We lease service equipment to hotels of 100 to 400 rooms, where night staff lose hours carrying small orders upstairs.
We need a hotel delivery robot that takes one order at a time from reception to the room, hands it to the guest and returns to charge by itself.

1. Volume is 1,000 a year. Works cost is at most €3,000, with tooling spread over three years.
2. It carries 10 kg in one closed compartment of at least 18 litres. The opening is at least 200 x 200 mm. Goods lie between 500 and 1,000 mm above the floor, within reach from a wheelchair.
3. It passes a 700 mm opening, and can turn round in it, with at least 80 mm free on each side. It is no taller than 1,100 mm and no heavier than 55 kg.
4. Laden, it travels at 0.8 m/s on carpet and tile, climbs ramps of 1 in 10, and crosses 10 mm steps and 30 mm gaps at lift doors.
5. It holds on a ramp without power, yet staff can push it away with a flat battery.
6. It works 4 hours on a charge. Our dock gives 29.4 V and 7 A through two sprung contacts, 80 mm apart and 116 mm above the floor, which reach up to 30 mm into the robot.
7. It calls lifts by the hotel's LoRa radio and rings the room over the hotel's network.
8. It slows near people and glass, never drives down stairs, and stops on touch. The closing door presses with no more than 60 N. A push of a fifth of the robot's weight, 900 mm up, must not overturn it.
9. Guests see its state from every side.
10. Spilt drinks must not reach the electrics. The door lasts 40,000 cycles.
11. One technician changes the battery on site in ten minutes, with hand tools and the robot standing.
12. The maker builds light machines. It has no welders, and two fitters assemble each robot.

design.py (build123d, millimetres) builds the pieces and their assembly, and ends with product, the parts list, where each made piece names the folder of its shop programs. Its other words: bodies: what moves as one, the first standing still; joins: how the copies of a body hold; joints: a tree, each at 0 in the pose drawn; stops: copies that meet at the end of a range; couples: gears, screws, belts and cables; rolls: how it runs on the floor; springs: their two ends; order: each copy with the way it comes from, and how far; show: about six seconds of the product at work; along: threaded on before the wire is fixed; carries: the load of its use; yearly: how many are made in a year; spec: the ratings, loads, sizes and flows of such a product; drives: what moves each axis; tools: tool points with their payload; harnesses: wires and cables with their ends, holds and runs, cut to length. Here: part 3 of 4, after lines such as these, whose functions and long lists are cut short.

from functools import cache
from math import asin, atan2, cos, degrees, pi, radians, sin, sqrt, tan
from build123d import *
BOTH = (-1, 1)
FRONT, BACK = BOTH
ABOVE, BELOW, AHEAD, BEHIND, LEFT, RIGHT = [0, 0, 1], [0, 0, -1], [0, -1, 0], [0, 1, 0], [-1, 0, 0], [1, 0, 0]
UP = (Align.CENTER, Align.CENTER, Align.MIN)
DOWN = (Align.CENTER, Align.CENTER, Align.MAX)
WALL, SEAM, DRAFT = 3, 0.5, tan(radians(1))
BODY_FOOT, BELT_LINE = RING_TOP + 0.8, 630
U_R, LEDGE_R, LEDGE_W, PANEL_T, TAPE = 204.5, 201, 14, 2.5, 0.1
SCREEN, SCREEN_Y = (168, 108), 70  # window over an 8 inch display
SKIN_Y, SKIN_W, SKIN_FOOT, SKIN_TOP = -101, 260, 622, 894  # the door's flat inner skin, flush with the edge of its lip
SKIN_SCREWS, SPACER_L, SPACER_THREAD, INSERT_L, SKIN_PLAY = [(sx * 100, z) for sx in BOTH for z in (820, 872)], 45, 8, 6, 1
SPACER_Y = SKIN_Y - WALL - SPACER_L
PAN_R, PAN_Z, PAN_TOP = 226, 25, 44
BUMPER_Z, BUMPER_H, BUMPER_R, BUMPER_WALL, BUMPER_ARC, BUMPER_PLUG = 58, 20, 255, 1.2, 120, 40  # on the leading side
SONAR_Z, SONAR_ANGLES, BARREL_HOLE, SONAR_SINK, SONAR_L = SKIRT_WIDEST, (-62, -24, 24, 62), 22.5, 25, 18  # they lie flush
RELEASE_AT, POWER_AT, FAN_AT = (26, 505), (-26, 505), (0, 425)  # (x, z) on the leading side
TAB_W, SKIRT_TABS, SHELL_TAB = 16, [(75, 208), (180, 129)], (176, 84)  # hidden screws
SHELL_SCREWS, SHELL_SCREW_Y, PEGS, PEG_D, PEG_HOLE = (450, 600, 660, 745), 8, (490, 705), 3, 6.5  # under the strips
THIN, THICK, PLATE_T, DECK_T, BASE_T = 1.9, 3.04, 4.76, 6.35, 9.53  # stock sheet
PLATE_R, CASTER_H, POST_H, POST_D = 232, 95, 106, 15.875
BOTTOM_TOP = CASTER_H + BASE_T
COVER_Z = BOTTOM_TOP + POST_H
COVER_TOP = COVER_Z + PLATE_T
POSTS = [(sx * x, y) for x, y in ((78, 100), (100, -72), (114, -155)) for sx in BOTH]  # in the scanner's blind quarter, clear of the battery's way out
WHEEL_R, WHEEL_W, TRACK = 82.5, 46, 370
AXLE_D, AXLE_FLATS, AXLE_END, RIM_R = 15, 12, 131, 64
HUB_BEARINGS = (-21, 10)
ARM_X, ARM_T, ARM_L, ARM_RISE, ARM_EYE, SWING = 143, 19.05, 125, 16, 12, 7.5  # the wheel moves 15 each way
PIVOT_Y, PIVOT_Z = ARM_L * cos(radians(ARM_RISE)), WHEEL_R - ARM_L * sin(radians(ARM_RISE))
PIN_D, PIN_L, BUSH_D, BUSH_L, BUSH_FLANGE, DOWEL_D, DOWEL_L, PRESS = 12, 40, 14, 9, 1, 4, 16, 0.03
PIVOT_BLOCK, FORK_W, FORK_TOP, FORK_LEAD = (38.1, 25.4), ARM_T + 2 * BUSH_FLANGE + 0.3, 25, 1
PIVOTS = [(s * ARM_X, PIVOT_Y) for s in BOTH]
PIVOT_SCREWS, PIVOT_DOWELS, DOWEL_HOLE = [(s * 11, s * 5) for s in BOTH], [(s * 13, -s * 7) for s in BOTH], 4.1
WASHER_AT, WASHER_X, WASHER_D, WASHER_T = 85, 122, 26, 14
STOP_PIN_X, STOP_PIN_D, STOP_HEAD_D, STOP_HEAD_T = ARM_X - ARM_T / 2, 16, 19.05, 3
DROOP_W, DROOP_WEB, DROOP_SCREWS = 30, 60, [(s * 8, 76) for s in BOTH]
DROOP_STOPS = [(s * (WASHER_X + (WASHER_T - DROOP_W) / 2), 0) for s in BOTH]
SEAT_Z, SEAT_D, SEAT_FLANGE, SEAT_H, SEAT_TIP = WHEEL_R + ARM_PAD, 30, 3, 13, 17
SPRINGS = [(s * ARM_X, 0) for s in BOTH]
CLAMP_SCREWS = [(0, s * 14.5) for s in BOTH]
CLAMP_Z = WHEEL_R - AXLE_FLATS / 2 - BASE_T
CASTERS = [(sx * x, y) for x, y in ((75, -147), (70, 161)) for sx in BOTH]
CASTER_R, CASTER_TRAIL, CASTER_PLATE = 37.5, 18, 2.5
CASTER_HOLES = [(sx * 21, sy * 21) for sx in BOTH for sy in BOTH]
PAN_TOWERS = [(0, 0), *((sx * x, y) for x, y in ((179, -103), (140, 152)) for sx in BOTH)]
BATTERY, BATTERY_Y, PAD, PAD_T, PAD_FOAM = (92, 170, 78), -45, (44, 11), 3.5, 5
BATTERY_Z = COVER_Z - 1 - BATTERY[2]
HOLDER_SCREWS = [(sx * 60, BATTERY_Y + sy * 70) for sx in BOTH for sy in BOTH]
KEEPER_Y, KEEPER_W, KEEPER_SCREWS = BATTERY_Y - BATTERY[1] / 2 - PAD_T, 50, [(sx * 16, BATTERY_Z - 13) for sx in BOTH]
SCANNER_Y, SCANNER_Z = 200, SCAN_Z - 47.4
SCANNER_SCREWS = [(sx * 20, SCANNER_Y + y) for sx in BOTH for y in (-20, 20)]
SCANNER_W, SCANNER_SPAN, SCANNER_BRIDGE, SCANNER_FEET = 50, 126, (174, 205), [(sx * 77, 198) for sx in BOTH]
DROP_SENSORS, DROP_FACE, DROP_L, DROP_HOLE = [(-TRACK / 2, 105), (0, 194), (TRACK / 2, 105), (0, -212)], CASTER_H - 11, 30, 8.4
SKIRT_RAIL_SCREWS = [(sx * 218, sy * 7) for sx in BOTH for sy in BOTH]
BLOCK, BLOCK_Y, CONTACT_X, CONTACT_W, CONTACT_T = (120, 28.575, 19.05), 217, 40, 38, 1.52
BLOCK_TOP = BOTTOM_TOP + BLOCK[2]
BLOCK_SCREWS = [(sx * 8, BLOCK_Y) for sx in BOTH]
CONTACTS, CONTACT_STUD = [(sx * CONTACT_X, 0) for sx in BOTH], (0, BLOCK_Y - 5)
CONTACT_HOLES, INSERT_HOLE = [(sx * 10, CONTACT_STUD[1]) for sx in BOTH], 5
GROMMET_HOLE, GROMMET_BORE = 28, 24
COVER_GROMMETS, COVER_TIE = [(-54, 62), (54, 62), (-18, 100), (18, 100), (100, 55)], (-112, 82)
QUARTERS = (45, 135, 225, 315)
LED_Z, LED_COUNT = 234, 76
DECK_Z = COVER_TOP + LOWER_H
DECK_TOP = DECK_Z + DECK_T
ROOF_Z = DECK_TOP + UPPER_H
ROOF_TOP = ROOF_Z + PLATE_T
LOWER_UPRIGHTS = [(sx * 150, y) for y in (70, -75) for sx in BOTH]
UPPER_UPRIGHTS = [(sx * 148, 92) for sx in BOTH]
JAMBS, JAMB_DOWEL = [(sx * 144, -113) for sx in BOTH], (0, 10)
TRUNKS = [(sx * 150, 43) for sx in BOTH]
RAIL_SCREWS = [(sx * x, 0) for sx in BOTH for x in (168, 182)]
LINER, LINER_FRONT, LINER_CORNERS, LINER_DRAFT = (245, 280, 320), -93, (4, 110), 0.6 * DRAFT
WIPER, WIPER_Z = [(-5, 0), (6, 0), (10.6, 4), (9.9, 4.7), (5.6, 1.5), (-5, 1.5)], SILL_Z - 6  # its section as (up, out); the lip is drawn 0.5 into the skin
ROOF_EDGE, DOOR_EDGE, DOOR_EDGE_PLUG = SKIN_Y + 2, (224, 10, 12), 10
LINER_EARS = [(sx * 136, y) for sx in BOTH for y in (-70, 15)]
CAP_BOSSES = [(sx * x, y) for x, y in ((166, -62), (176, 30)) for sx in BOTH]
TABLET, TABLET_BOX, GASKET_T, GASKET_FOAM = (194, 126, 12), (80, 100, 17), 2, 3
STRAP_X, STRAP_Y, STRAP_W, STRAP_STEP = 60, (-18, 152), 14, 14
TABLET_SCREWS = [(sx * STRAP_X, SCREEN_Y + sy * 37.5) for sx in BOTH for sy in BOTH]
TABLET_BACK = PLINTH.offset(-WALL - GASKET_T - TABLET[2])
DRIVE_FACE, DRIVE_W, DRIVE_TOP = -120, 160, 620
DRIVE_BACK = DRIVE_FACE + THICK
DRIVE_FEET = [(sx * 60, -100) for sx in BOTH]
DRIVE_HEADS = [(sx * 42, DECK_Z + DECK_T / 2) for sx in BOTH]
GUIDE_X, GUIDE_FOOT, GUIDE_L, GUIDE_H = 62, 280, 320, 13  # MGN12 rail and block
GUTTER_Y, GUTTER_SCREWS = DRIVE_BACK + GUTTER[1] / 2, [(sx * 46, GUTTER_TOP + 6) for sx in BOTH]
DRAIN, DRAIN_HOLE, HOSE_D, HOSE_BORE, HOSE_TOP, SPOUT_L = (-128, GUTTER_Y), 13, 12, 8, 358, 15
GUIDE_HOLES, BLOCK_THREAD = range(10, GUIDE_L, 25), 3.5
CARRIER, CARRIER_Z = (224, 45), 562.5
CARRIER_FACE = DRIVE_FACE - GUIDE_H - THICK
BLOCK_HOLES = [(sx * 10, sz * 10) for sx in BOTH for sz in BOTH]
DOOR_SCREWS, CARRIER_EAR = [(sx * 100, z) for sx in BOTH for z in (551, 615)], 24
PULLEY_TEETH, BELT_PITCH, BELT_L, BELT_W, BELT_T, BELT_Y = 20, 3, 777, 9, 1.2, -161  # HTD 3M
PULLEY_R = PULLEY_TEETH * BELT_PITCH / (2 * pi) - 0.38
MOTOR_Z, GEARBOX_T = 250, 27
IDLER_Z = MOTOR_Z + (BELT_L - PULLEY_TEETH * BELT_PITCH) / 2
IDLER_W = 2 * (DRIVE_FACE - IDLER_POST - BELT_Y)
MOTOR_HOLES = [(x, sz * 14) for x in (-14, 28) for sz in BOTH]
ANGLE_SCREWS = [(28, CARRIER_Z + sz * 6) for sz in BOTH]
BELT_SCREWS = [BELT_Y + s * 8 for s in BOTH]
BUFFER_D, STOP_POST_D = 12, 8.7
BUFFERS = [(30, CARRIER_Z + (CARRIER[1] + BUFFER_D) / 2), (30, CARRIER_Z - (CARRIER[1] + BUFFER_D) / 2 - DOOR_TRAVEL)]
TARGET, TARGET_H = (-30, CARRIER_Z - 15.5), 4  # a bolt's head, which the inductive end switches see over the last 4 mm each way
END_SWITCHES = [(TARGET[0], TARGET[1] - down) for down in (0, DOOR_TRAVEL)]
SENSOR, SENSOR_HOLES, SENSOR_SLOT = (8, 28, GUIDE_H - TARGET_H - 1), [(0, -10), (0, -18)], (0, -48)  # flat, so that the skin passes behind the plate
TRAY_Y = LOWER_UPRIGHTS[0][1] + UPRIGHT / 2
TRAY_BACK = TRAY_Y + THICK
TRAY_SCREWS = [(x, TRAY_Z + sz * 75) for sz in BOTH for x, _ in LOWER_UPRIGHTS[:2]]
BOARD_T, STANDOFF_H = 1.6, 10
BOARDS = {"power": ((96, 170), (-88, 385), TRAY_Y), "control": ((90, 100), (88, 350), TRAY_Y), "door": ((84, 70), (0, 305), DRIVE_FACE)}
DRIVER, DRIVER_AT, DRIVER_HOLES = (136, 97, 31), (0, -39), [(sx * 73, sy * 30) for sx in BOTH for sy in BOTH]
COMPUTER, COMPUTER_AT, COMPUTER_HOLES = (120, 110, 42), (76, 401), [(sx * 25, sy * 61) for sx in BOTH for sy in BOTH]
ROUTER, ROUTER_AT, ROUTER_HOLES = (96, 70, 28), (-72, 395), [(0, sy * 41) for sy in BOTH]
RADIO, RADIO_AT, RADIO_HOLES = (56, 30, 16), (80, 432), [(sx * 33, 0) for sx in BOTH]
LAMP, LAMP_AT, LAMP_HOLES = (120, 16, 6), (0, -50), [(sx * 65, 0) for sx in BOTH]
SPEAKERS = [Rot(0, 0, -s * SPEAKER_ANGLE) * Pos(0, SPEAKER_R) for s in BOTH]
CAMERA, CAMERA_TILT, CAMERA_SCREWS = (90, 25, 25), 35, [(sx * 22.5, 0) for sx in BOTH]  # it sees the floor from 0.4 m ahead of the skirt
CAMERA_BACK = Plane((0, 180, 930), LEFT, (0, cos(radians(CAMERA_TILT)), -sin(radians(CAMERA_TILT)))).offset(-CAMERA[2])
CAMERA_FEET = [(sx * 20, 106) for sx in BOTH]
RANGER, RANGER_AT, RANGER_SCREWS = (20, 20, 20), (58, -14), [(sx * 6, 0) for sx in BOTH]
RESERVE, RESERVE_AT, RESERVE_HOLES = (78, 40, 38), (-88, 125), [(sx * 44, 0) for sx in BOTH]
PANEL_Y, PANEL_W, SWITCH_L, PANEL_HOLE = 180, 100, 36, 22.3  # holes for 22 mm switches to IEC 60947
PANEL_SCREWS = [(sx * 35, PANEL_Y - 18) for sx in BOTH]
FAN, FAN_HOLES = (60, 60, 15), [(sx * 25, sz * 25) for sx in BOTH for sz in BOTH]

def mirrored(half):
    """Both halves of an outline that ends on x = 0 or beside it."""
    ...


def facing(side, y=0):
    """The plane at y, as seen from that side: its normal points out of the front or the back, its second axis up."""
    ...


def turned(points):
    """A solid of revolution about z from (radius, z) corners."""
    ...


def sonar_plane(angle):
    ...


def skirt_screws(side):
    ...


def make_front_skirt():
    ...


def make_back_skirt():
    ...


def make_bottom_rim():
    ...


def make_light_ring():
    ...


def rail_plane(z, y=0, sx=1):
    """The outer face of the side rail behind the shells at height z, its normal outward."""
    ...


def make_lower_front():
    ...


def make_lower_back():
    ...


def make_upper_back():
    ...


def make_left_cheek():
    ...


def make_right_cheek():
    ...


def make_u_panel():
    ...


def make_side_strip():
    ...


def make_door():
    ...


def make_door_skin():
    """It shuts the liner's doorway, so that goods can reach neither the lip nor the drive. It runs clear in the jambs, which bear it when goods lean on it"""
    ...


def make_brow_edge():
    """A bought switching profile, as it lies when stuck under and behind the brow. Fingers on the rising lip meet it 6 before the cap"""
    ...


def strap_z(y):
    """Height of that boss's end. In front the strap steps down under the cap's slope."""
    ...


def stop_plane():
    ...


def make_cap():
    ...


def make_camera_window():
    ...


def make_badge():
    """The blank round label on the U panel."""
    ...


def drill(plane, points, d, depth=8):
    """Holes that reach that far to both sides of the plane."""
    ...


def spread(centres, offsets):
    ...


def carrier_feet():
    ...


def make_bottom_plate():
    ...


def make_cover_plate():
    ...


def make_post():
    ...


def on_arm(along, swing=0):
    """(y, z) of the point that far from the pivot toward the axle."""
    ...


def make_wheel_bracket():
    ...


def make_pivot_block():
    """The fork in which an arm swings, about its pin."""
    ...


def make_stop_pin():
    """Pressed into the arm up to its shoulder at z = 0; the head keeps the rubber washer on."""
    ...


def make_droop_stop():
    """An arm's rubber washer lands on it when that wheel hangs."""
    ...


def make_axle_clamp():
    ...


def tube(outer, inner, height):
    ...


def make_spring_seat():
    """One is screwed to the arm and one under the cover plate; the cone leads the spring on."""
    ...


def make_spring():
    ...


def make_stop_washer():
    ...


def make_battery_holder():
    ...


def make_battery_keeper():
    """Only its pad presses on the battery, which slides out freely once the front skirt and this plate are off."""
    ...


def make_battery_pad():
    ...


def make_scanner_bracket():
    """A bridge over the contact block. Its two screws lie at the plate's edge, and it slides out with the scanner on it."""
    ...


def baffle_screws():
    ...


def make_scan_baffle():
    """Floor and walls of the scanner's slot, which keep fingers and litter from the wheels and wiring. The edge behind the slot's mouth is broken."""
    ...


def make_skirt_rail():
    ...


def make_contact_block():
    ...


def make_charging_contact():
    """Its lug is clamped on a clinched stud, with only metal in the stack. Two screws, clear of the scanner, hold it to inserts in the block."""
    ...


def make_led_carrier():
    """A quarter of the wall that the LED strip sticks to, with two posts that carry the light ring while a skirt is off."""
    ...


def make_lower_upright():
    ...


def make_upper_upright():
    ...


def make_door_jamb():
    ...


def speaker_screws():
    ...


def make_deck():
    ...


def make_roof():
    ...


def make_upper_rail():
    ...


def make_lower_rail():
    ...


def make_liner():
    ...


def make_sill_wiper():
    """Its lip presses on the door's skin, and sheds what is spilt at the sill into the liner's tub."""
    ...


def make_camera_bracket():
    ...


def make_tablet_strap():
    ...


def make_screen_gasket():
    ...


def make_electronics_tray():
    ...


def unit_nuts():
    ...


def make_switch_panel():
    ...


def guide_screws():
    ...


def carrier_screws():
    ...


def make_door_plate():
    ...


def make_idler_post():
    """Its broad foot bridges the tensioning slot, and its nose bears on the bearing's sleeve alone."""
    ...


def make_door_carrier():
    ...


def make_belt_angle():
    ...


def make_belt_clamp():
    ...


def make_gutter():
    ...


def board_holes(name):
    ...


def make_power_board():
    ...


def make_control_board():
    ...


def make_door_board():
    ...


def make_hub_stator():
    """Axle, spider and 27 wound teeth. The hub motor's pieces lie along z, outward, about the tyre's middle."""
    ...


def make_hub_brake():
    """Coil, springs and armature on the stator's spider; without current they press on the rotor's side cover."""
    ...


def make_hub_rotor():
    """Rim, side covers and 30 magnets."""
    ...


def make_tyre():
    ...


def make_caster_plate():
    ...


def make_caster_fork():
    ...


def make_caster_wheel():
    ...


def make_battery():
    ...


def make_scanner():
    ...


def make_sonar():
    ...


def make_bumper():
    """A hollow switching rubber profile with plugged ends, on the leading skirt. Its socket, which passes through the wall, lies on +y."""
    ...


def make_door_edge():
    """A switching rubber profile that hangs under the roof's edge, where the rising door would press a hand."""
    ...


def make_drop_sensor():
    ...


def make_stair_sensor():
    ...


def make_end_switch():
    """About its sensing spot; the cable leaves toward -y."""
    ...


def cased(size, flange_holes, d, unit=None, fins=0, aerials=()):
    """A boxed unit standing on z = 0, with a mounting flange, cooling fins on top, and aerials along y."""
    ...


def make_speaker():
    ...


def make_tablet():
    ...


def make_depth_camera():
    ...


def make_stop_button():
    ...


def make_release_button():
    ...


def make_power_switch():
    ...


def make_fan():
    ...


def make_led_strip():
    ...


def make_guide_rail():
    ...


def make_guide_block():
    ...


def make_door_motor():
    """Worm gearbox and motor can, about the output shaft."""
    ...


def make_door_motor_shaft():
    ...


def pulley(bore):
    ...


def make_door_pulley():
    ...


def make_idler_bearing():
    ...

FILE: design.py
def make_door_belt():
    with BuildPart() as p:
        with BuildSketch():
            SlotCenterToCenter(IDLER_Z - MOTOR_Z, 2 * (PULLEY_R + BELT_T), rotation=90)
            SlotCenterToCenter(IDLER_Z - MOTOR_Z, 2 * PULLEY_R, rotation=90, mode=Mode.SUBTRACT)
        extrude(amount=BELT_W / 2, both=True)
    return p.part


def make_peg_grommet():
    neck, lip = PEG_HOLE / 2, 1.5
    return turned([(1.5, -lip), (neck + lip, -lip), (neck + lip, 0), (neck, 0), (neck, THICK), (neck + lip, THICK), (neck + lip, THICK + lip), (1.5, THICK + lip)])


def make_grommet(t):
    bore, neck = GROMMET_BORE / 2, GROMMET_HOLE / 2
    return turned([(bore + 1, -2), (neck + 2, -2), (neck + 2, 0), (neck, 0), (neck, t), (neck + 2, t), (neck + 2, t + 2), (bore + 1, t + 2), (bore, t + 1), (bore, -1)])


# ---------------------------------------------------------------- standard parts
KEYS = {"ISO4762": {3: 2.5, 4: 3, 5: 4, 6: 5}, "ISO7380": {3: 2, 4: 2.5, 5: 3, 6: 4}, "ISO10642": {3: 2}, "ISO4026": {3: 1.5}}


def make_screw(name):
    standard, size = name.split()
    d, length = map(float, size.lstrip("M").split("x"))
    r, tip = d / 2, 0.8 * d if standard == "TAPPING" else 0.12 * d
    wide = {3: 2.75, 4: 3.5, 5: 4.25, 6: 5}.get(d)
    head = {"ISO4762": [(r, 0), (wide, 0), (wide, 0.9 * d), (0.75 * d, d), (0, d)],
            "ISO7380": [(r, 0), (0.95 * d, 0), (0.95 * d, 0.08 * d), (0.8 * d, 0.3 * d), (0.4 * d, 0.55 * d), (0, 0.55 * d)],
            "ISO10642": [(r, -0.62 * d), (1.12 * d, 0), (0, 0)],
            "ISO4026": [(r, 0), (0, 0)],
            "TAPPING": [(r, 0), (0.95 * d, 0), (0.95 * d, 0.48 * d), (0.64 * d, 0.83 * d), (0, 0.83 * d)]}[standard]
    with BuildPart() as p:
        add(turned([(0, -length), (max(r - tip, 0.1 * d), -length), (r, tip - length), *head]))
        with BuildSketch(Plane.XY.offset(head[-1][1])):
            if standard in KEYS:
                RegularPolygon(KEYS[standard][d] / 2, 6, major_radius=False)
            else:
                Rectangle(d, 0.2 * d)
                Rectangle(0.2 * d, d)
        extrude(amount=-0.4 * d, mode=Mode.SUBTRACT)
    return p.part


def make_nut(d, flats, height):
    with BuildPart() as p:
        with BuildSketch():
            RegularPolygon(flats / 2, 6, major_radius=False)
            Circle(d / 2, mode=Mode.SUBTRACT)
        extrude(amount=height)
    return p.part


def make_lock_nut(d):
    flats, low, high = {3: (5.5, 2.4, 4), 4: (7, 3.2, 5), 6: (10, 5.2, 7)}[d]
    with BuildPart() as p:
        add(make_nut(d, flats, low))
        add(turned([(d / 2, low), (0.47 * flats, low), (0.4 * flats, high), (d / 2, high)]))
    return p.part


def make_target_bolt():
    with BuildPart() as p:
        add(make_nut(5, 10, TARGET_H))
        with Locations((0, 0, TARGET_H)):
            Cylinder(3, 12 + TARGET_H, align=DOWN)
    return p.part


def make_skin_spacer():
    """It stands on its shoulder, with its stud below and its tapped end above."""
    with BuildPart() as p:
        add(make_nut(3, 5.5, SPACER_L))
        with Locations((0, 0, -INSERT_L)):
            Cylinder(1.5, INSERT_L + SPACER_L - SPACER_THREAD, align=UP)
    return p.part


def make_insert(d):
    return turned([(d / 2, -INSERT_L), (d / 2 + 0.5, -INSERT_L), (d / 2 + 0.5, 0), (d / 2, 0)])


def make_stud():
    return turned([(0, 0), (2, 0), (2, 9.5), (1.55, 10), (0, 10)])


def make_dowel(d, length):
    r, lead = d / 2, d / 10
    return turned([(0, 0), (r - lead, 0), (r, lead), (r, length - lead), (r - lead, length), (0, length)])


def make_pivot_bush():
    """Its flange stands on z = 0."""
    bore, seat = PIN_D / 2 + 0.02, BUSH_D / 2 + 0.02
    return turned([(bore + 0.5, 0), (10, 0), (10, BUSH_FLANGE), (seat, BUSH_FLANGE), (seat, BUSH_L - 0.6), (seat - 0.3, BUSH_L), (bore, BUSH_L), (bore, 0.5)])


def make_clinch_nut(d, shank, wide):
    return turned([(d / 2, -0.9), (shank / 2, -0.9), (shank / 2, 0), (wide / 2, 0), (wide / 2, d / 2), (d / 2, d / 2)])


def make_slot_nut():
    """For a 6 mm T-slot; z = 0 is the upright's face."""
    with BuildPart() as p:
        with BuildSketch(Plane.XZ):
            Polygon(*mirrored([(3.2, -5.2), (5.1, -3.3), (5.1, -1.8), (2.95, -1.8), (2.95, -0.6)]), align=None)
        extrude(amount=5, both=True)
        drill(Plane.XY, [(0, 0)], 5)
    return p.part


# ---------------------------------------------------------------- places
def on_top(points, z):
    return [Pos(x, y, z) for x, y in points]


def beneath(points, z):
    return [Pos(x, y, z) * Rot(180, 0, 0) for x, y in points]


def on_wall(side, points, y):
    """Places at (x, z) on an upright face at y that looks to that side."""
    return [Pos(x, 0, z) * facing(side, y).location for x, z in points]


def across(x, y, z, way=1):
    """A place whose z axis runs along x, that way."""
    return Plane((x, y, z), BEHIND, (way, 0, 0)).location


def board_place(name):
    _, middle, y = BOARDS[name]
    return on_wall(BACK, [middle], y + STANDOFF_H)[0]


SIDES = [Rot(0, 0, 180), Location()]  # left, right
HUBS = [s * Plane((TRACK / 2, 0, WHEEL_R), (0, 1, 0), (1, 0, 0)).location for s in SIDES]
SHELL_TABS = {side: [(s * SHELL_TAB[0], side * SHELL_TAB[1]) for s in BOTH] for side in BOTH}
HALVES = {"front": FRONT, "back": BACK}
UNITS = {"Battery": [Pos(0, BATTERY_Y, BATTERY_Z)], "Laser scanner": [Pos(0, SCANNER_Y, SCANNER_Z)], "Sonar": [sonar_plane(a).location for a in SONAR_ANGLES],
         "Wheel driver": on_top([DRIVER_AT], COVER_TOP), "Computer": on_wall(FRONT, [COMPUTER_AT], TRAY_Y), "Router": on_wall(FRONT, [ROUTER_AT], TRAY_Y),
         "Lift radio": on_wall(BACK, [RADIO_AT], TRAY_Y + STANDOFF_H), "Tablet": [TABLET_BACK.location * Pos(0, SCREEN_Y)],
         "Depth camera": [CAMERA_BACK.location], "Stair sensor": [CAMERA_BACK.location * Pos(*RANGER_AT)], "Brow edge": [Location()], "Compartment lamp": beneath([LAMP_AT], ROOF_Z),
         "Door edge": [Pos(0, ROOF_EDGE + DOOR_EDGE[1] / 2, ROOF_Z)], "Bumper": [Rot(0, 0, -BUMPER_PLUG)]}
SONAR_NUTS = [at * Pos(0, 0, -WALL - 0.37) * Rot(180, 0, 0) for at in UNITS["Sonar"]]  # their edges bear on the hollow wall
STOP_NUT = stop_plane().location * Pos(0, 0, -WALL - 0.47) * Rot(180, 0, 0)
WIPER_PLACE = Pos(0, LINER_FRONT - WALL - (WIPER_Z - DECK_TOP - WALL) * LINER_DRAFT, WIPER_Z) * Rot(90 + degrees(LINER_DRAFT), 0, 0)
# Each size of screw, with the places of its copies by what they fasten.
SCREWS = {
    "Button screw M6x16": ("ISO7380 M6x16", {
        "post feet": beneath(POSTS, CASTER_H), "post heads": on_top(POSTS, COVER_TOP),
        "lower feet": beneath(LOWER_UPRIGHTS, COVER_Z), "lower heads": on_top(LOWER_UPRIGHTS, DECK_TOP),
        "upper feet": beneath(UPPER_UPRIGHTS + JAMBS, DECK_Z), "upper heads": on_top(UPPER_UPRIGHTS + JAMBS, ROOF_TOP)}),
    "Button screw M6x20": ("ISO7380 M6x20", {
        **{f"axle {k}": beneath(spread([at], CLAMP_SCREWS), CLAMP_Z) for k, at in enumerate(SPRINGS, 1)},
        **{f"pivot block {k}": on_top(spread([at], PIVOT_SCREWS), BOTTOM_TOP) for k, at in enumerate(PIVOTS, 1)}}),
    "Button screw M5x20": ("ISO7380 M5x20", {
        "idler": on_wall(FRONT, [(0, IDLER_Z)], BELT_Y - IDLER_W / 2),
        **{f"seat {k}": on_top([at], SEAT_Z + SEAT_H) for k, at in enumerate(SPRINGS, 1)}, "upper seats": beneath(SPRINGS, COVER_Z - SEAT_H)}),
    "Button screw M5x10": ("ISO7380 M5x10", {f"caster {k}": beneath(spread([at], CASTER_HOLES), CASTER_H - CASTER_PLATE) for k, at in enumerate(CASTERS, 1)}),
    "Button screw M5x8": ("ISO7380 M5x8", {
        "tray": on_wall(BACK, TRAY_SCREWS, TRAY_BACK), "idler post": on_wall(BACK, [(0, IDLER_Z)], DRIVE_BACK)}),
    "Cap screw M4x25": ("ISO4762 M4x25", {"contact block": on_top(BLOCK_SCREWS, BLOCK_TOP)}),
    "Cap screw M4x20": ("ISO4762 M4x20", {"rails": on_top(RAIL_SCREWS, DECK_TOP + THICK)}),
    "Button screw M4x10": ("ISO7380 M4x10", {"cap": beneath(CAP_BOSSES, ROOF_Z), "door": on_wall(FRONT, DOOR_SCREWS, CARRIER_FACE - WALL)}),
    "Button screw M4x8": ("ISO7380 M4x8", {
        "contacts": on_top(spread(CONTACTS, CONTACT_HOLES), BLOCK_TOP + CONTACT_T),
        "droop stops": beneath(spread(DROOP_STOPS, DROOP_SCREWS), CASTER_H - THICK), "skirt rails": beneath(SKIRT_RAIL_SCREWS, COVER_Z - THICK),
        "bottom rim": beneath(PAN_TOWERS, CASTER_H - WALL),
        "scanner bracket": on_top(SCANNER_FEET, BOTTOM_TOP + THIN), "LED carriers": on_top(carrier_feet(), COVER_TOP + WALL),
        "wheel driver": on_top(spread([DRIVER_AT], DRIVER_HOLES), COVER_TOP + 2), "door plate feet": on_top(DRIVE_FEET, COVER_TOP + THICK),
        "switch panel": beneath(PANEL_SCREWS, DECK_Z - THICK)}),
    "Button screw M4x6": ("ISO7380 M4x6", {
        "holder": beneath(HOLDER_SCREWS, COVER_Z - THIN), "baffle": beneath(baffle_screws(), COVER_Z - CONTACT_T), "camera bracket": on_top(CAMERA_FEET, ROOF_TOP + THIN),
        "gutter": on_wall(BACK, GUTTER_SCREWS, DRIVE_BACK + PANEL_T - 0.07)}),
    "Cap screw M3x30": ("ISO4762 M3x30", {"door motor": on_wall(FRONT, spread([(0, MOTOR_Z)], MOTOR_HOLES), DRIVE_FACE - GEARBOX_T)}),
    "Cap screw M3x20": ("ISO4762 M3x20", {"fan": on_wall(FRONT, spread([FAN_AT], FAN_HOLES), PANEL_Y - THICK - FAN[2])}),
    "Cap screw M3x8": ("ISO4762 M3x8", {
        "guide rails": on_wall(FRONT, guide_screws(), DRIVE_FACE - 3.5), "keeper": on_wall(FRONT, KEEPER_SCREWS, KEEPER_Y - THIN),
        "end switches": on_wall(FRONT, spread(END_SWITCHES, SENSOR_HOLES), DRIVE_FACE - SENSOR[2] / 2),
        "belt clamp": [Pos(PULLEY_R + BELT_T + THIN, y, CARRIER_Z) * Rot(0, 90, 0) for y in BELT_SCREWS],
        "scanner": beneath(SCANNER_SCREWS, SCANNER_Z - THIN), "speakers": on_top(speaker_screws(), DECK_TOP + 2),
        "lamp": beneath(spread([LAMP_AT], LAMP_HOLES), ROOF_Z - 2), "computer and router": on_wall(FRONT, unit_nuts(), TRAY_Y - 2),
        "reserve": beneath(spread([RESERVE_AT], RESERVE_HOLES), DECK_Z - 2)}),
    "Cap screw M3x6": ("ISO4762 M3x6", {
        **{f"{name} board": on_wall(BACK, board_holes(name), BOARDS[name][2] + STANDOFF_H + BOARD_T) for name in BOARDS},
        "radio": on_wall(BACK, spread([RADIO_AT], RADIO_HOLES), TRAY_Y + STANDOFF_H + 2),
        "carrier": on_wall(FRONT, carrier_screws(), CARRIER_FACE),
        "tablet": [TABLET_BACK.location * at for at in beneath(TABLET_SCREWS, -CONTACT_T)],
        "camera": [CAMERA_BACK.location * at for at in beneath(CAMERA_SCREWS + spread([RANGER_AT], RANGER_SCREWS), -THIN)],
        "belt angle": on_wall(FRONT, ANGLE_SCREWS, CARRIER_FACE - THIN)}),
    "Cap screw M3x12": ("ISO4762 M3x12", {
        **{f"{half} tabs": on_top(SHELL_TABS[side], BELT_LINE + WALL) for half, side in HALVES.items()}, "door plate heads": on_wall(FRONT, DRIVE_HEADS, DRIVE_FACE)}),
    "Countersunk screw M3x8": ("ISO10642 M3x8", {
        **{f"{half} shells": [rail_plane(z, side * SHELL_SCREW_Y, s).offset(WALL + 0.17).location for z in SHELL_SCREWS for s in BOTH] for half, side in HALVES.items()},
        **{f"{half} skirt": [screw.offset(WALL + 0.17).location for screw in skirt_screws(side)] for half, side in HALVES.items()},
        "skin": on_wall(BACK, SKIN_SCREWS, SKIN_Y - 0.03)}),
    "Tapping screw 3.5x13": ("TAPPING 3.5x13", {"liner": on_top(LINER_EARS, ROOF_TOP)}),
    "Tapping screw 2.9x9.5": ("TAPPING 2.9x9.5", {
        "straps": [at for y in STRAP_Y for at in beneath([(s * STRAP_X, y) for s in BOTH], strap_z(y) - CONTACT_T)]}),
    "Set screw M3x6": ("ISO4026 M3x6", {"pulley": [Pos(-9, BELT_Y + 9.25, MOTOR_Z) * Rot(0, -90, 0)]}),
}
STANDOFFS = on_wall(BACK, board_holes("door"), DRIVE_FACE) + on_wall(BACK, board_holes("power") + board_holes("control") + spread([RADIO_AT], RADIO_HOLES), TRAY_Y)


def at_each(places, piece):
    return [at * piece for at in places]


def screwed(piece):
    standard, uses = SCREWS[piece]
    return at_each([at for places in uses.values() for at in places], make_screw(standard))


if __name__ == "__main__":
    assembly = Compound(children=[
        Pos(0, 0, CASTER_H) * make_bottom_plate(),  # Bottom plate-1
        Pos(0, 0, COVER_Z) * make_cover_plate(),  # Cover plate-1
        *at_each(on_top(POSTS, BOTTOM_TOP), make_post()),  # Post
        *at_each(on_top(CASTERS, 0), make_caster_plate()),  # Caster plate
        *at_each(on_top(CASTERS, 0), make_caster_fork()),  # Caster fork
        *at_each([Pos(x, y - CASTER_TRAIL, CASTER_R) * Rot(0, 90, 0) for x, y in CASTERS], make_caster_wheel()),  # Caster wheel
        *at_each(on_top(PIVOTS, PIVOT_Z), make_pivot_block()),  # Pivot block
        *at_each([across(x + s * (FORK_W / 2 - BUSH_FLANGE), y, PIVOT_Z, s) for x, y in PIVOTS for s in BOTH], make_pivot_bush()),  # Pivot bush
        *at_each([across(x - PIN_L / 2, y, PIVOT_Z) for x, y in PIVOTS], make_dowel(PIN_D, PIN_L)),  # Pivot pin
        *at_each(on_top(spread(PIVOTS, PIVOT_DOWELS), CASTER_H - DOWEL_L / 2) + on_top(spread(JAMBS, [JAMB_DOWEL]), DECK_Z), make_dowel(DOWEL_D, DOWEL_L)),  # Dowel
        *at_each([across(s * ARM_X - ARM_T / 2, 0, WHEEL_R) for s in BOTH], make_wheel_bracket()),  # Wheel bracket
        *at_each([across(s * STOP_PIN_X, *on_arm(WASHER_AT), s) for s in BOTH], make_stop_pin()),  # Stop pin
        *at_each([across(s * WASHER_X - WASHER_T / 2, *on_arm(WASHER_AT)) for s in BOTH], make_stop_washer()),  # Stop washer
        *at_each(on_top(DROOP_STOPS, 0), make_droop_stop()),  # Droop stop
        *at_each(on_top(SPRINGS, CLAMP_Z), make_axle_clamp()),  # Axle clamp
        *at_each(on_top(SPRINGS, SEAT_Z) + beneath(SPRINGS, COVER_Z), make_spring_seat()),  # Spring seat
        *at_each(on_top(SPRINGS, SEAT_Z + SEAT_FLANGE), make_spring()),  # Spring
        *at_each(HUBS, make_hub_stator()),  # Hub stator
        *at_each(HUBS, make_hub_brake()),  # Hub brake
        *at_each(HUBS, make_hub_rotor()),  # Hub rotor
        *at_each([hub * Pos(0, 0, z) for hub in HUBS for z in HUB_BEARINGS], tube(32, AXLE_D + 0.04, 9)),  # Hub bearing
        *at_each(HUBS, make_tyre()),  # Tyre
        *at_each(UNITS["Battery"], make_battery()),  # Battery
        on_wall(BACK, [(0, BATTERY_Z + 10)], KEEPER_Y)[0] * make_battery_pad(),  # Battery pad-1
        Pos(0, BATTERY_Y, COVER_Z) * make_battery_holder(),  # Battery holder-1
        facing(FRONT, KEEPER_Y).location * make_battery_keeper(),  # Battery keeper-1
        Location() * make_scanner_bracket(),  # Scanner bracket-1
        *at_each(UNITS["Laser scanner"], make_scanner()),  # Laser scanner
        Location() * make_scan_baffle(),  # Scan baffle-1
        *at_each(on_top(DROP_SENSORS, DROP_FACE), make_drop_sensor()),  # Drop sensor
        *at_each(on_top(DROP_SENSORS, BOTTOM_TOP) + beneath(DROP_SENSORS, CASTER_H), make_nut(8, 13, 4)),  # Thin nut M8
        *at_each(SIDES, make_skirt_rail()),  # Skirt rail
        Pos(0, 0, BOTTOM_TOP) * make_contact_block(),  # Contact block-1
        *at_each(on_top(CONTACTS, BLOCK_TOP), make_charging_contact()),  # Charging contact
        *at_each(on_top(spread(CONTACTS, [CONTACT_STUD]), BLOCK_TOP), make_stud()),  # Contact stud
        *at_each(on_top(spread(CONTACTS, [CONTACT_STUD]), BLOCK_TOP + CONTACT_T), tube(9, 4.3, 1)),  # Spring washer
        *at_each(on_top(COVER_GROMMETS, COVER_Z) + on_top(TRUNKS, ROOF_Z), make_grommet(PLATE_T)),  # Grommet
        *at_each(on_top(TRUNKS, DECK_Z), make_grommet(DECK_T)),  # Deck grommet
        *at_each(UNITS["Wheel driver"], cased(DRIVER, DRIVER_HOLES, 4, "Wheel driver", fins=14)),  # Wheel driver
        *at_each([Pos(0, 0, COVER_TOP) * Rot(0, 0, q) for q in QUARTERS], make_led_carrier()),  # LED carrier
        Pos(0, 0, LED_Z) * make_led_strip(),  # LED strip-1
        *at_each(on_top(LOWER_UPRIGHTS, COVER_TOP), make_lower_upright()),  # Lower upright
        *at_each(on_top(UPPER_UPRIGHTS, DECK_TOP), make_upper_upright()),  # Upper upright
        *at_each([Pos(*JAMBS[0], ROOF_Z) * Rot(0, 180, 0), Pos(*JAMBS[1], DECK_TOP)], make_door_jamb()),  # Door jamb
        Pos(0, 0, DECK_Z) * make_deck(),  # Deck-1
        Pos(0, 0, ROOF_Z) * make_roof(),  # Roof-1
        *at_each(SIDES, make_upper_rail()),  # Upper rail
        *at_each(SIDES, make_lower_rail()),  # Lower rail
        *at_each(beneath(RAIL_SCREWS, DECK_Z - THICK) + on_top(spread(CONTACTS, [CONTACT_STUD]), BLOCK_TOP + CONTACT_T + 1), make_lock_nut(4)),  # Nut M4
        *at_each([rail_plane(z, 0, s).offset(-THICK).location for s in BOTH for z in PEGS], make_peg_grommet()),  # Peg grommet
        Pos(0, 0, DECK_TOP) * make_liner(),  # Liner-1
        WIPER_PLACE * make_sill_wiper(),  # Sill wiper-1
        *at_each(UNITS["Door edge"], make_door_edge()),  # Door edge
        facing(FRONT, TRAY_BACK).location * make_electronics_tray(),  # Electronics tray-1
        *at_each(on_wall(BACK, TRAY_SCREWS, TRAY_Y), make_slot_nut()),  # Slot nut
        *at_each(STANDOFFS, tube(4.2, 3, STANDOFF_H)),  # Standoff
        *at_each(on_wall(BACK, unit_nuts(), TRAY_BACK) + on_wall(BACK, KEEPER_SCREWS, KEEPER_Y + THIN), make_clinch_nut(3, 4.2, 6.3)),  # Clinch nut
        board_place("power") * make_power_board(),  # Power board-1
        board_place("control") * make_control_board(),  # Control board-1
        board_place("door") * make_door_board(),  # Door board-1
        *at_each(UNITS["Computer"], cased(COMPUTER, COMPUTER_HOLES, 3, "Computer", fins=14)),  # Computer
        *at_each(UNITS["Router"], cased(ROUTER, ROUTER_HOLES, 3, "Router", aerials=(-12, 14, 38))),  # Router
        *at_each(UNITS["Lift radio"], cased(RADIO, RADIO_HOLES, 3, "Lift radio", aerials=(-15,))),  # Lift radio
        Location() * make_switch_panel(),  # Switch panel-1
        stop_plane().location * make_stop_button(),  # Stop button-1
        *at_each(on_wall(BACK, [RELEASE_AT], PANEL_Y), make_release_button()),  # Release button
        *at_each(on_wall(BACK, [POWER_AT], PANEL_Y), make_power_switch()),  # Power switch
        *at_each(on_wall(FRONT, [RELEASE_AT, POWER_AT], PANEL_Y - THICK) + SONAR_NUTS + [STOP_NUT], make_nut(22, 27, 4)),  # Panel nut
        *at_each(on_wall(FRONT, [FAN_AT], PANEL_Y - THICK), make_fan()),  # Fan
        *at_each([Pos(0, 0, DECK_TOP) * at for at in SPEAKERS], make_speaker()),  # Speaker
        *at_each(UNITS["Compartment lamp"], cased(LAMP, LAMP_HOLES, 3, "Compartment lamp")),  # Compartment lamp
        *at_each(UNITS["Depth camera"], make_depth_camera()),  # Depth camera
        *at_each(UNITS["Stair sensor"], make_stair_sensor()),  # Stair sensor
        *at_each(beneath([RESERVE_AT], DECK_Z), cased(RESERVE, RESERVE_HOLES, 3)),  # Reserve battery
        Location() * make_camera_bracket(),  # Camera bracket-1
        Location() * make_door_plate(),  # Door plate-1
        Location() * make_gutter(),  # Gutter-1
        Pos(*DRAIN, PAN_Z) * tube(HOSE_D, HOSE_BORE, HOSE_TOP - PAN_Z),  # Drain hose-1
        Pos(*DRAIN, HOSE_TOP - 9) * tube(HOSE_D + 1.4, HOSE_D - 0.2, 6),  # Hose clip-1
        *at_each(on_wall(FRONT, [(s * GUIDE_X, GUIDE_FOOT) for s in BOTH], DRIVE_FACE), make_guide_rail()),  # Guide rail

        *at_each(on_wall(FRONT, [(s * GUIDE_X, CARRIER_Z) for s in BOTH], DRIVE_FACE), make_guide_block()),  # Guide block
        facing(FRONT, CARRIER_FACE + THICK).location * make_door_carrier(),  # Door carrier-1
        Pos(0, 0, CARRIER_Z) * make_belt_angle(),  # Belt angle-1
        Pos(PULLEY_R - THICK, BELT_Y, CARRIER_Z) * Plane.YZ.location * make_belt_clamp(),  # Belt clamp-1
        *at_each(on_wall(FRONT, [(0, MOTOR_Z)], DRIVE_FACE), make_door_motor()),  # Door motor
        *at_each(on_wall(FRONT, [(0, MOTOR_Z)], DRIVE_FACE - GEARBOX_T), make_door_motor_shaft()),  # Door motor shaft
        *at_each(on_wall(FRONT, [(0, MOTOR_Z)], BELT_Y), make_door_pulley()),  # Door pulley
        *at_each(on_wall(FRONT, [(0, IDLER_Z)], DRIVE_FACE), make_idler_post()),  # Idler post
        *at_each(on_wall(FRONT, [(0, IDLER_Z)], BELT_Y), make_idler_bearing()),  # Idler bearing
        *at_each(on_wall(FRONT, [(0, IDLER_Z)], BELT_Y), pulley(10.06)),  # Idler pulley
        *at_each(on_wall(FRONT, [(0, (MOTOR_Z + IDLER_Z) / 2)], BELT_Y), make_door_belt()),  # Door belt
        *at_each(on_wall(FRONT, BUFFERS, DRIVE_BACK), tube(STOP_POST_D, 6, 20)),  # Stop post
        *at_each(on_wall(FRONT, BUFFERS, DRIVE_FACE), tube(BUFFER_D, 8, 17)),  # Door buffer
        *at_each(on_wall(BACK, DOOR_SCREWS, CARRIER_FACE + THICK), make_clinch_nut(4, 5.4, 7.9)),  # Clinch nut M4
        *at_each(on_wall(BACK, [TARGET], CARRIER_FACE + THICK), make_target_bolt()),  # Target bolt
        *at_each(on_wall(FRONT, [TARGET], CARRIER_FACE), make_lock_nut(6)),  # Nut M6
        *at_each(on_wall(FRONT, END_SWITCHES, DRIVE_FACE), make_end_switch()),  # End switch
        Location() * make_door(),  # Door-1
        facing(FRONT, SKIN_Y).location * make_door_skin(),  # Door skin-1
        *at_each(on_wall(BACK, SKIN_SCREWS, SPACER_Y), make_insert(3)),  # Insert M3
        *at_each(on_wall(BACK, SKIN_SCREWS, SPACER_Y), make_skin_spacer()),  # Skin spacer
        Location() * make_cap(),  # Cap-1
        *at_each(on_top(CAP_BOSSES, ROOF_TOP + INSERT_L) + on_top(spread(CONTACTS, CONTACT_HOLES), BLOCK_TOP), make_insert(4)),  # Insert M4
        *at_each(UNITS["Brow edge"], make_brow_edge()),  # Brow edge
        Location() * make_camera_window(),  # Camera window-1
        *at_each(UNITS["Tablet"], make_tablet()),  # Tablet
        TABLET_BACK.location * Pos(0, SCREEN_Y, TABLET[2] + GASKET_T - GASKET_FOAM) * make_screen_gasket(),  # Screen gasket-1
        *at_each([Pos(s * STRAP_X, 0) for s in BOTH], make_tablet_strap()),  # Tablet strap
        Location() * make_front_skirt(),  # Front skirt-1
        Location() * make_back_skirt(),  # Back skirt-1
        *at_each(UNITS["Sonar"], make_sonar()),  # Sonar
        *at_each(UNITS["Bumper"], make_bumper()),  # Bumper
        Location() * make_bottom_rim(),  # Bottom rim-1
        *at_each(SIDES, make_light_ring()),  # Light ring
        Location() * make_lower_front(),  # Lower front-1
        Location() * make_lower_back(),  # Lower back-1
        Location() * make_upper_back(),  # Upper back-1
        Location() * make_left_cheek(),  # Left cheek-1
        Location() * make_right_cheek(),  # Right cheek-1
        *at_each(beneath(SHELL_TABS[FRONT] + SHELL_TABS[BACK], BELT_LINE - WALL), make_lock_nut(3)),  # Nut M3
        Location() * make_u_panel(),  # U panel-1
        Location() * make_badge(),  # Badge-1
        *at_each(SIDES, make_side_strip()),  # Side strip
        *screwed("Button screw M6x16"),  # Button screw M6x16
        *screwed("Button screw M6x20"),  # Button screw M6x20
        *screwed("Button screw M5x10"),  # Button screw M5x10
        *screwed("Button screw M5x20"),  # Button screw M5x20
        *screwed("Button screw M5x8"),  # Button screw M5x8
        *screwed("Cap screw M4x25"),  # Cap screw M4x25
        *screwed("Cap screw M4x20"),  # Cap screw M4x20
        *screwed("Button screw M4x10"),  # Button screw M4x10
        *screwed("Button screw M4x8"),  # Button screw M4x8
        *screwed("Button screw M4x6"),  # Button screw M4x6
        *screwed("Cap screw M3x30"),  # Cap screw M3x30
        *screwed("Cap screw M3x20"),  # Cap screw M3x20
        *screwed("Cap screw M3x12"),  # Cap screw M3x12
        *screwed("Cap screw M3x8"),  # Cap screw M3x8
        *screwed("Cap screw M3x6"),  # Cap screw M3x6
        *screwed("Countersunk screw M3x8"),  # Countersunk screw M3x8
        *screwed("Tapping screw 3.5x13"),  # Tapping screw 3.5x13
        *screwed("Tapping screw 2.9x9.5"),  # Tapping screw 2.9x9.5
        *screwed("Set screw M3x6"),  # Set screw M3x6
    ])


# ---------------------------------------------------------------- the product
def copies(piece, first, last=None):
    """copies("Post", 6) gives all six; copies("Post", 3, 4) the third and fourth."""
    return [f"{piece}-{k}" for k in (range(first, last + 1) if last else range(1, first + 1))]


def screws(*wanted):
    return [f"{piece}-{k}" for piece, (_, uses) in SCREWS.items()
            for k, use in enumerate((use for use, places in uses.items() for _ in places), 1) if use in wanted]


def made(material, finish, *names):
    return {n: {"folder": n.lower().replace(" ", "_"), "material": material, "finish": finish} for n in names}


def bought(name, finish, grams, **more):
    return {"bought": name, "finish": finish, "grams": grams, **more}


def threads(d, pitch, points, z0, z1, male=False):
    return [{"male": male, "d": d, "pitch": pitch, "from": [x, y, z0], "to": [x, y, z1]} for x, y in points]


AXIS = [(0, 0)]


def put(names, way=None, travel=40):
    return {"put": [names] if isinstance(names, str) else names, **({"from": list(way), "travel": travel} if way else {})}


def drive_in(*uses):
    """The steps that drive these screws, each along its own axis."""
    places = [at for _, kinds in SCREWS.values() for use, spots in kinds.items() if use in uses for at in spots]
    ways = {}
    for name, at in zip(screws(*uses), places):
        ways.setdefault(tuple(round(v, 5) + 0.0 for v in at.z_axis.direction), []).append(name)
    return [put(names, way, 32) for way, names in ways.items()]


def group(name, steps, way, travel):
    return [{"group": name, "steps": steps}, put("@" + name, way, travel)]


def wheel(k):
    return [f"Hub rotor-{k}", f"Tyre-{k}", *copies("Hub bearing", 2 * k - 1, 2 * k)]


WHITE, BLACK = "#f4f3ef plastic", "#0d0d10 plastic"
HUB_MOTOR = "brushless hub servo motor 6.5 inch 24 V 150 W 5 Nm, with spring-applied brake 24 V 6 W 5 Nm, tyre, two 6002-2RS bearings, Hall sensors and 1024-line encoder"
CASTER = "swivel castor 75 mm, offset 18, polyurethane tread, 50 kg"
GUIDE = "linear guide MGN12H, rail 320"
DOOR_MOTOR = "worm gear motor 24 V 15 W 60:1 100 rpm 0.45 Nm, self-locking"
IDLER = "idler pulley HTD 3M 20 teeth with ball bearings"
PIECES = {
    **made("ABS", WHITE, "Front skirt", "Back skirt", "Lower front", "Lower back", "Upper back", "Left cheek", "Right cheek", "LED carrier"),
    **made("PC-ABS", BLACK, "Cap", "U panel", "Side strip"),
    **made("ABS", "#1c1c1e plastic", "Bottom rim", "Gutter"),
    **made("ABS", "#c9ccd2 plastic", "Liner"),
    **made("PC", "#090b22 plastic", "Door", "Camera window"),
    **made("PC", "#ff4438 plastic", "Light ring"),
    **made("PET", WHITE, "Badge"),
    **made("PET", "clear", "Door skin"),
    **made("rubber EPDM", "black rubber", "Sill wiper"),
    **made("mild steel S235", "zinc steel", "Bottom plate", "Cover plate", "Axle clamp"),
    **made("steel DC01", "zinc steel", "Battery holder", "Battery keeper", "Scanner bracket", "Switch panel", "Upper rail", "Lower rail",
           "Door plate", "Door carrier", "Belt angle", "Belt clamp", "Tablet strap", "Droop stop", "Skirt rail", "Camera bracket"),
    **made("free-cutting steel 11SMnPb30", "zinc steel", "Post", "Idler post"),
    **made("steel C45", "blackened steel", "Stop pin"),
    **made("spring steel", "blackened steel", "Spring"),
    **made("acetal (POM)", "black plastic", "Spring seat"),
    **made("PA6 V0", "black plastic", "Contact block"),
    **made("brass C260", "nickel", "Charging contact"),
    **made("aluminium 6061-T6", "aluminium", "Wheel bracket", "Pivot block", "Deck", "Roof"),
    **made("aluminium 5052-H32", "black paint", "Scan baffle"),
    **made("aluminium 5052-H32", "aluminium", "Electronics tray"),
    **made("aluminium 6063-T6", "aluminium", "Lower upright", "Upper upright"),
    **made("aluminium 6063-T6", "#0d0d10 paint", "Door jamb"),
    **made("foam", "black foam", "Battery pad", "Screen gasket"),
    **made("FR4", "green", "Power board", "Control board", "Door board"),
    "Hub stator": bought(HUB_MOTOR, "steel", 1400), "Hub rotor": bought(HUB_MOTOR, "dark grey paint", 1050),
    "Hub brake": bought(HUB_MOTOR, "steel", 400), "Hub bearing": bought(HUB_MOTOR, "steel", 30), "Tyre": bought(HUB_MOTOR, "black rubber", 400),
    "Caster plate": bought(CASTER, "zinc steel", 110), "Caster fork": bought(CASTER, "zinc steel", 135), "Caster wheel": bought(CASTER, "grey plastic", 110),
    "Stop washer": bought("rubber buffer washer 15 x 26 x 14", "black rubber", 6, material="rubber"),
    "Pivot bush": bought("flanged plain bearing 12 x 14 x 9 to ISO 3547, PTFE-lined steel", "steel", 4),
    "Pivot pin": {"bought": f"ISO2338 {PIN_D}x{PIN_L}"}, "Dowel": {"bought": f"ISO2338 {DOWEL_D}x{DOWEL_L}"},
    "Bumper": bought("hollow pressure-sensitive bumper strip 20 x 14, 510 long, switching travel 2, overtravel 8, 5 V, 8k2 end resistor, self-adhesive", "white rubber", 70, material="rubber"),
    "Door edge": bought("pressure-sensitive safety edge 10 x 12, 224 long, 10 N, 5 V, 8k2 end resistor, self-adhesive", "black rubber", 22, material="rubber"),
    "Brow edge": bought("pressure-sensitive anti-pinch strip 8 x 6, 250 long, 10 N, 5 V, 8k2 end resistor, self-adhesive", "#0d0d10 rubber", 15, material="rubber"),
    "Stair sensor": bought("time-of-flight line sensor, 8 zones over 30 degrees, 4 m, 5 V 0.5 W NPN", "black plastic", 12, threads=threads(3, 0.5, RANGER_SCREWS, 0, 6)),
    "Drop sensor": bought("infrared floor sensor M8 5 V 0.1 W NPN, range 130 mm", "nickel", 10, threads=threads(8, 1, AXIS, 0, 26, True)),
    # Four fifths of 518 Wh feed 54 W of electronics, 12 W of brakes and 35 W of travel for 4 hours.
    "Battery": bought("lithium-ion battery pack 7S 25.9 V 20 Ah with BMS protection, thermistor and pull strap", "#1f62c4 plastic", 2400),
    # It lifts both brakes for an hour and a half, whatever has become of the main battery.
    "Reserve battery": bought("lithium-ion battery pack 7S 25.9 V 0.9 Ah with BMS protection and thermistor, in a hard flanged case", "#1f62c4 plastic", 190),
    "Laser scanner": bought("laser scanner 270 degrees 10 m, Ethernet, 12 V 4 W", "black plastic", 130,
                            threads=threads(3, 0.5, [(x, y - SCANNER_Y) for x, y in SCANNER_SCREWS], 0, 8)),
    "Sonar": bought("ultrasonic sensor 5 V 0.1 W RS485, 20 to 3000 mm, M22 barrel", "black plastic", 12, threads=threads(22, 1, AXIS, -1, 2 - SONAR_L, True)),
    "Wheel driver": bought("two-channel hub servo driver 24 V 15 A, CAN", "black paint", 430),
    "Computer": bought("fanless navigation computer 24 V 20 W", "dark grey paint", 850),
    "Router": bought("4G and Wi-Fi router 12 V 4 W with three aerials", "black paint", 260),
    "Lift radio": bought("LoRa lift radio 5 V 0.5 W with aerial", "black paint", 60),
    "Tablet": bought("touch panel computer 8 inch 12 V 8 W", "#8db4f5 plastic", 480, threads=threads(3, 0.5, [(x, y - SCREEN_Y) for x, y in TABLET_SCREWS], 0, 6)),
    "Depth camera": bought("depth camera USB 5 V 2 W", "dark grey paint", 75, threads=threads(3, 0.5, CAMERA_SCREWS, 0, 7)),
    "Speaker": bought("boxed speaker 8 ohm 2 W", "black plastic", 25),
    "Compartment lamp": bought("blue LED lamp bar 5 V 1 W", "#3050ff plastic", 15),
    "LED strip": bought("addressable RGB LED strip 5 V 7 W, 1.3 m, self-adhesive", "white plastic", 35, flexible=True),
    "Fan": bought("fan 60 x 15, 12 V 1 W", "black plastic", 35),
    "Stop button": bought("emergency stop switch 22 mm, low 40 mm head, two NC contacts, 30 V 5 A", "#d01818 plastic", 45, threads=threads(22, 1, AXIS, 0, -16, True)),
    "Release button": bought("latching push switch 22 mm with key lock, one NO contact, 30 V 5 A", "black plastic", 30, threads=threads(22, 1, AXIS, 0, -16, True)),
    "Power switch": bought("rotary power switch 22 mm, 30 V 20 A", "black plastic", 45, threads=threads(22, 1, AXIS, 0, -16, True)),
    "Panel nut": bought("panel nut M22x1", "zinc steel", 6, threads=threads(22, 1, AXIS, 0, 4)),
    "Guide rail": bought(GUIDE, "steel", 208), "Guide block": bought(GUIDE, "steel", 54, threads=threads(3, 0.5, BLOCK_HOLES, GUIDE_H, GUIDE_H - BLOCK_THREAD)),
    "Door motor": bought(DOOR_MOTOR, "zinc steel", 345), "Door motor shaft": bought(DOOR_MOTOR, "steel", 15),
    "Door pulley": bought("timing pulley HTD 3M 20 teeth, bore 8", "aluminium", 12,
                          threads=[{"male": False, "d": 3, "pitch": 0.5, "from": [-9, 0, -9.25], "to": [-4, 0, -9.25]}]),
    "Idler pulley": bought(IDLER, "aluminium", 7), "Idler bearing": bought(IDLER, "steel", 5),
    "Skin spacer": bought(f"hexagon spacer M3x{SPACER_L}, male and female", "blackened steel", 8,
                          threads=threads(3, 0.5, AXIS, 0, -INSERT_L, True) + threads(3, 0.5, AXIS, SPACER_L, SPACER_L - SPACER_THREAD)),
    "Drain hose": bought(f"silicone hose {HOSE_BORE} x {HOSE_D}, {HOSE_TOP - PAN_Z} long", "black rubber", 24, material="silicone"),
    "Hose clip": bought(f"snap-grip hose clip {HOSE_D}, nylon", "black plastic", 0.5, flexible=True),
    "Spring washer": bought("conical spring washer DIN 6796 for M4", "steel", 0.4),
    "Door belt": bought("timing belt HTD 777-3M-9", "black rubber", 18, material="rubber"),
    "Door buffer": bought("rubber sleeve 8 x 12 x 17", "black rubber", 1.3, material="rubber"),
    "End switch": bought("flat inductive proximity sensor 8 x 8 x 28, 24 V 0.2 W NPN, range 2.5 mm", "black plastic", 6),
    "Grommet": bought("rubber grommet 28 x 24 for 5 mm plate", "black rubber", 3, material="rubber"),
    "Deck grommet": bought("rubber grommet 28 x 24 for 6.5 mm plate", "black rubber", 3, material="rubber"),
    "Peg grommet": bought("rubber grommet 6.5 x 3 for 3 mm plate", "black rubber", 0.3, material="rubber"),
    "Slot nut": bought("T-slot nut M5 with retaining ball, slot 6", "zinc steel", 2.5, threads=threads(5, 0.8, AXIS, -0.6, -5.2)),
    "Standoff": {"bought": "STANDOFF M3x10"}, "Clinch nut": {"bought": "CLINCH M3"}, "Insert M4": {"bought": "INSERT M4x6"},
    "Insert M3": {"bought": "INSERT M3x6"}, "Contact stud": {"bought": "STUD M4x10"},
    "Stop post": {"bought": "STANDOFF M6x20"}, "Clinch nut M4": {"bought": "CLINCH M4"}, "Target bolt": {"bought": "ISO4017 M6x12"},
    "Thin nut M8": {"bought": "ISO4035 M8x1"}, **{f"Nut M{d}": {"bought": f"ISO10511 M{d}"} for d in (3, 4, 6)},
    # Machine screws without a lock nut come with a nylon locking patch to DIN 267-28
    **{piece: {"bought": standard} for piece, (standard, _) in SCREWS.items()},
}

ORDER = [
    put("Bottom plate-1"),
    put(copies("Post", 6), ABOVE), *drive_in("post feet"),
    put(copies("Drop sensor", 4), ABOVE), put(copies("Thin nut M8", 4), ABOVE), put(copies("Thin nut M8", 5, 8), BELOW),
    *[step for k in range(1, 5) for step in (put([f"Caster {part}-{k}" for part in ("plate", "fork", "wheel")], BELOW), *drive_in(f"caster {k}"))],
    *[{"group": f"pivot {k}", "steps": [
        put(f"Pivot block-{k}"), put(copies("Dowel", 2 * k - 1, 2 * k), ABOVE),
        *[{"put": [f"Pivot bush-{2 * k - (s < 0)}"], "path": [[-s * BUSH_L, 0, 0], [0, 0, -40]]} for s in BOTH]]} for k in (1, 2)],
    *[{"group": f"stop {k}", "steps": [put(f"Stop pin-{k}"), put(f"Stop washer-{k}", [s, 0, 0])]} for k, s in enumerate(BOTH, 1)],
    *[{"group": f"drive {k}", "steps": [
        put(f"Wheel bracket-{k}"), put(f"@pivot {k}", ABOVE), put(f"Pivot pin-{k}", RIGHT, 50),
        put(f"@stop {k}", [-s, 0, 0]),
        put(f"Spring seat-{k}", ABOVE), *drive_in(f"seat {k}"),
        put([f"Hub stator-{k}", f"Hub brake-{k}", *wheel(k)], BELOW), put(f"Axle clamp-{k}", BELOW), *drive_in(f"axle {k}")]} for k, s in enumerate(BOTH, 1)],
    *[step for k in (1, 2) for step in (put(f"@drive {k}", BELOW, 120), *drive_in(f"pivot block {k}"))],
    put(copies("Droop stop", 2), BELOW), *drive_in("droop stops"),
    put(copies("Spring", 2), ABOVE),  # with the wheels hanging, the cover plate's own weight closes the springs
    *group("block", [put("Contact block-1"), put(copies("Insert M4", 5, 8), ABOVE)], ABOVE, 40), *drive_in("contact block"),
    *[step for k in (1, 2) for step in group(f"contact {k}", [put(f"Charging contact-{k}"), put(f"Contact stud-{k}", BELOW)], ABOVE, 40)], *drive_in("contacts"),
    put(copies("Spring washer", 2), ABOVE), put(copies("Nut M4", 5, 6), ABOVE),  # tightened when the supply harness brings its lugs
    *group("scanner", [put("Scanner bracket-1"), put("Laser scanner-1", ABOVE), *drive_in("scanner")], BEHIND, 90), *drive_in("scanner bracket"),
    {"group": "holder", "steps": [put("Battery holder-1"), put(copies("Clinch nut", 7, 8), BEHIND)]},
    *group("cover", [
        put("Cover plate-1"), put(copies("Grommet", 5), ABOVE), put(copies("Lower upright", 4), ABOVE), *drive_in("lower feet"),
        put("@holder", BELOW), put([*copies("Spring seat", 3, 4), *copies("Skirt rail", 2), "Scan baffle-1"], BELOW),
        *drive_in("holder", "upper seats", "skirt rails", "baffle")], ABOVE, 120),
    *drive_in("post heads"), put("Battery-1", AHEAD, 290),
    *group("keeper", [put("Battery keeper-1"), put("Battery pad-1", BEHIND)], AHEAD, 40), *drive_in("keeper"),
    put("Wheel driver-1", ABOVE, 360), *drive_in("wheel driver"),
    put(copies("LED carrier", 4), ABOVE), *drive_in("LED carriers"), {"put": ["LED strip-1"], "in_place": "wound"},
    {"group": "carrier", "steps": [put("Door carrier-1"), put([*copies("Clinch nut M4", 4), "Target bolt-1"], BEHIND), put("Nut M6-1", AHEAD)]},
    *group("door drive", [
        put("Door plate-1"), put(copies("Standoff", 4), AHEAD), put(copies("Stop post", 2), BEHIND), put(copies("Door buffer", 2), AHEAD),
        put(copies("End switch", 2), AHEAD), *drive_in("end switches"),
        *[put([f"Guide rail-{k}", f"Guide block-{k}"], AHEAD) for k in (1, 2)], *drive_in("guide rails"),
        put("@carrier", AHEAD), *drive_in("carrier"),
        put(["Door motor-1", "Door motor shaft-1"], AHEAD), *drive_in("door motor"), put("Door pulley-1", AHEAD), *drive_in("pulley"),
        put("Idler post-1", AHEAD), *drive_in("idler post"), put(["Idler bearing-1", "Idler pulley-1"], AHEAD), *drive_in("idler"),
        {"put": ["Door belt-1"], "in_place": "wound"},  # it goes on with the idler, which is then drawn up in its slot
        put("Belt angle-1", AHEAD), *drive_in("belt angle"), put("Belt clamp-1", AHEAD), *drive_in("belt clamp"),
        put("Door board-1", BEHIND), *drive_in("door board")], ABOVE, 360), *drive_in("door plate feet"),
    {"put": ["Gutter-1"], "path": [[0, 60, 0], [0, 0, 300]]}, *drive_in("gutter"),
    put("Drain hose-1", BELOW, 340), {"put": ["Hose clip-1"], "in_place": "opened"},
    put(copies("Slot nut", 2), ABOVE, 270), put(copies("Slot nut", 3, 4), ABOVE, 120),
    *group("tray", [
        put("Electronics tray-1"), put(copies("Standoff", 5, len(STANDOFFS)), AHEAD), put(copies("Clinch nut", 6), BEHIND),
        put(["Computer-1", "Router-1"], AHEAD), *drive_in("computer and router"),
        put(["Power board-1", "Control board-1", "Lift radio-1"], BEHIND), *drive_in("power board", "control board", "radio")], BEHIND, 220), *drive_in("tray"),
    *group("deck", [
        put("Deck-1"), put(copies("Deck grommet", 2) + copies("Dowel", 5, 6), ABOVE),
        put(copies("Upper upright", 2) + copies("Door jamb", 2), ABOVE), *drive_in("upper feet"),
        put(copies("Upper rail", 2), ABOVE), put(copies("Lower rail", 2), BELOW), *drive_in("rails"), put(copies("Nut M4", 4), BELOW),
        put(copies("Peg grommet", 2), LEFT), put(copies("Peg grommet", 3, 4), RIGHT),
        put(copies("Speaker", 2), ABOVE), *drive_in("speakers"), put(["Switch panel-1", "Reserve battery-1"], BELOW), *drive_in("switch panel", "reserve"),
        put(["Release button-1", "Power switch-1"], BEHIND), put(copies("Panel nut", 2), AHEAD), put("Fan-1", AHEAD), *drive_in("fan")], ABOVE, 260),
    *drive_in("lower heads", "door plate heads"),
    put("Liner-1", ABOVE, 340), put("Sill wiper-1", AHEAD),
    {"group": "camera", "steps": [put("Camera bracket-1"), put(["Depth camera-1", "Stair sensor-1"], tuple(CAMERA_BACK.z_dir)), *drive_in("camera")]},
    *group("roof", [
        put("Roof-1"), put(copies("Grommet", 6, 7), ABOVE), put(["Compartment lamp-1", "Door edge-1"], BELOW), put("@camera", ABOVE),
        *drive_in("lamp", "camera bracket")], ABOVE, 40), *drive_in("upper heads", "liner"),
    *group("door", [put("Door-1"), put(copies("Insert M3", 4), BEHIND), put(copies("Skin spacer", 4), BEHIND), put("Door skin-1", BEHIND), *drive_in("skin")], ABOVE, 380), *drive_in("door"),
    *group("cap", [
        put("Cap-1"), put(copies("Insert M4", 4), BELOW), put("Brow edge-1", BELOW), put("Camera window-1", AHEAD),
        put("Screen gasket-1", BELOW, 200), put("Tablet-1", BELOW, 200),
        put(copies("Tablet strap", 2), BELOW, 200), *drive_in("tablet", "straps"),
        put("Stop button-1", tuple(stop_plane().z_dir)), put("Panel nut-7", tuple(-stop_plane().z_dir))], ABOVE, 180), *drive_in("cap"),
    put("Bottom rim-1", BELOW, 100), *drive_in("bottom rim"),
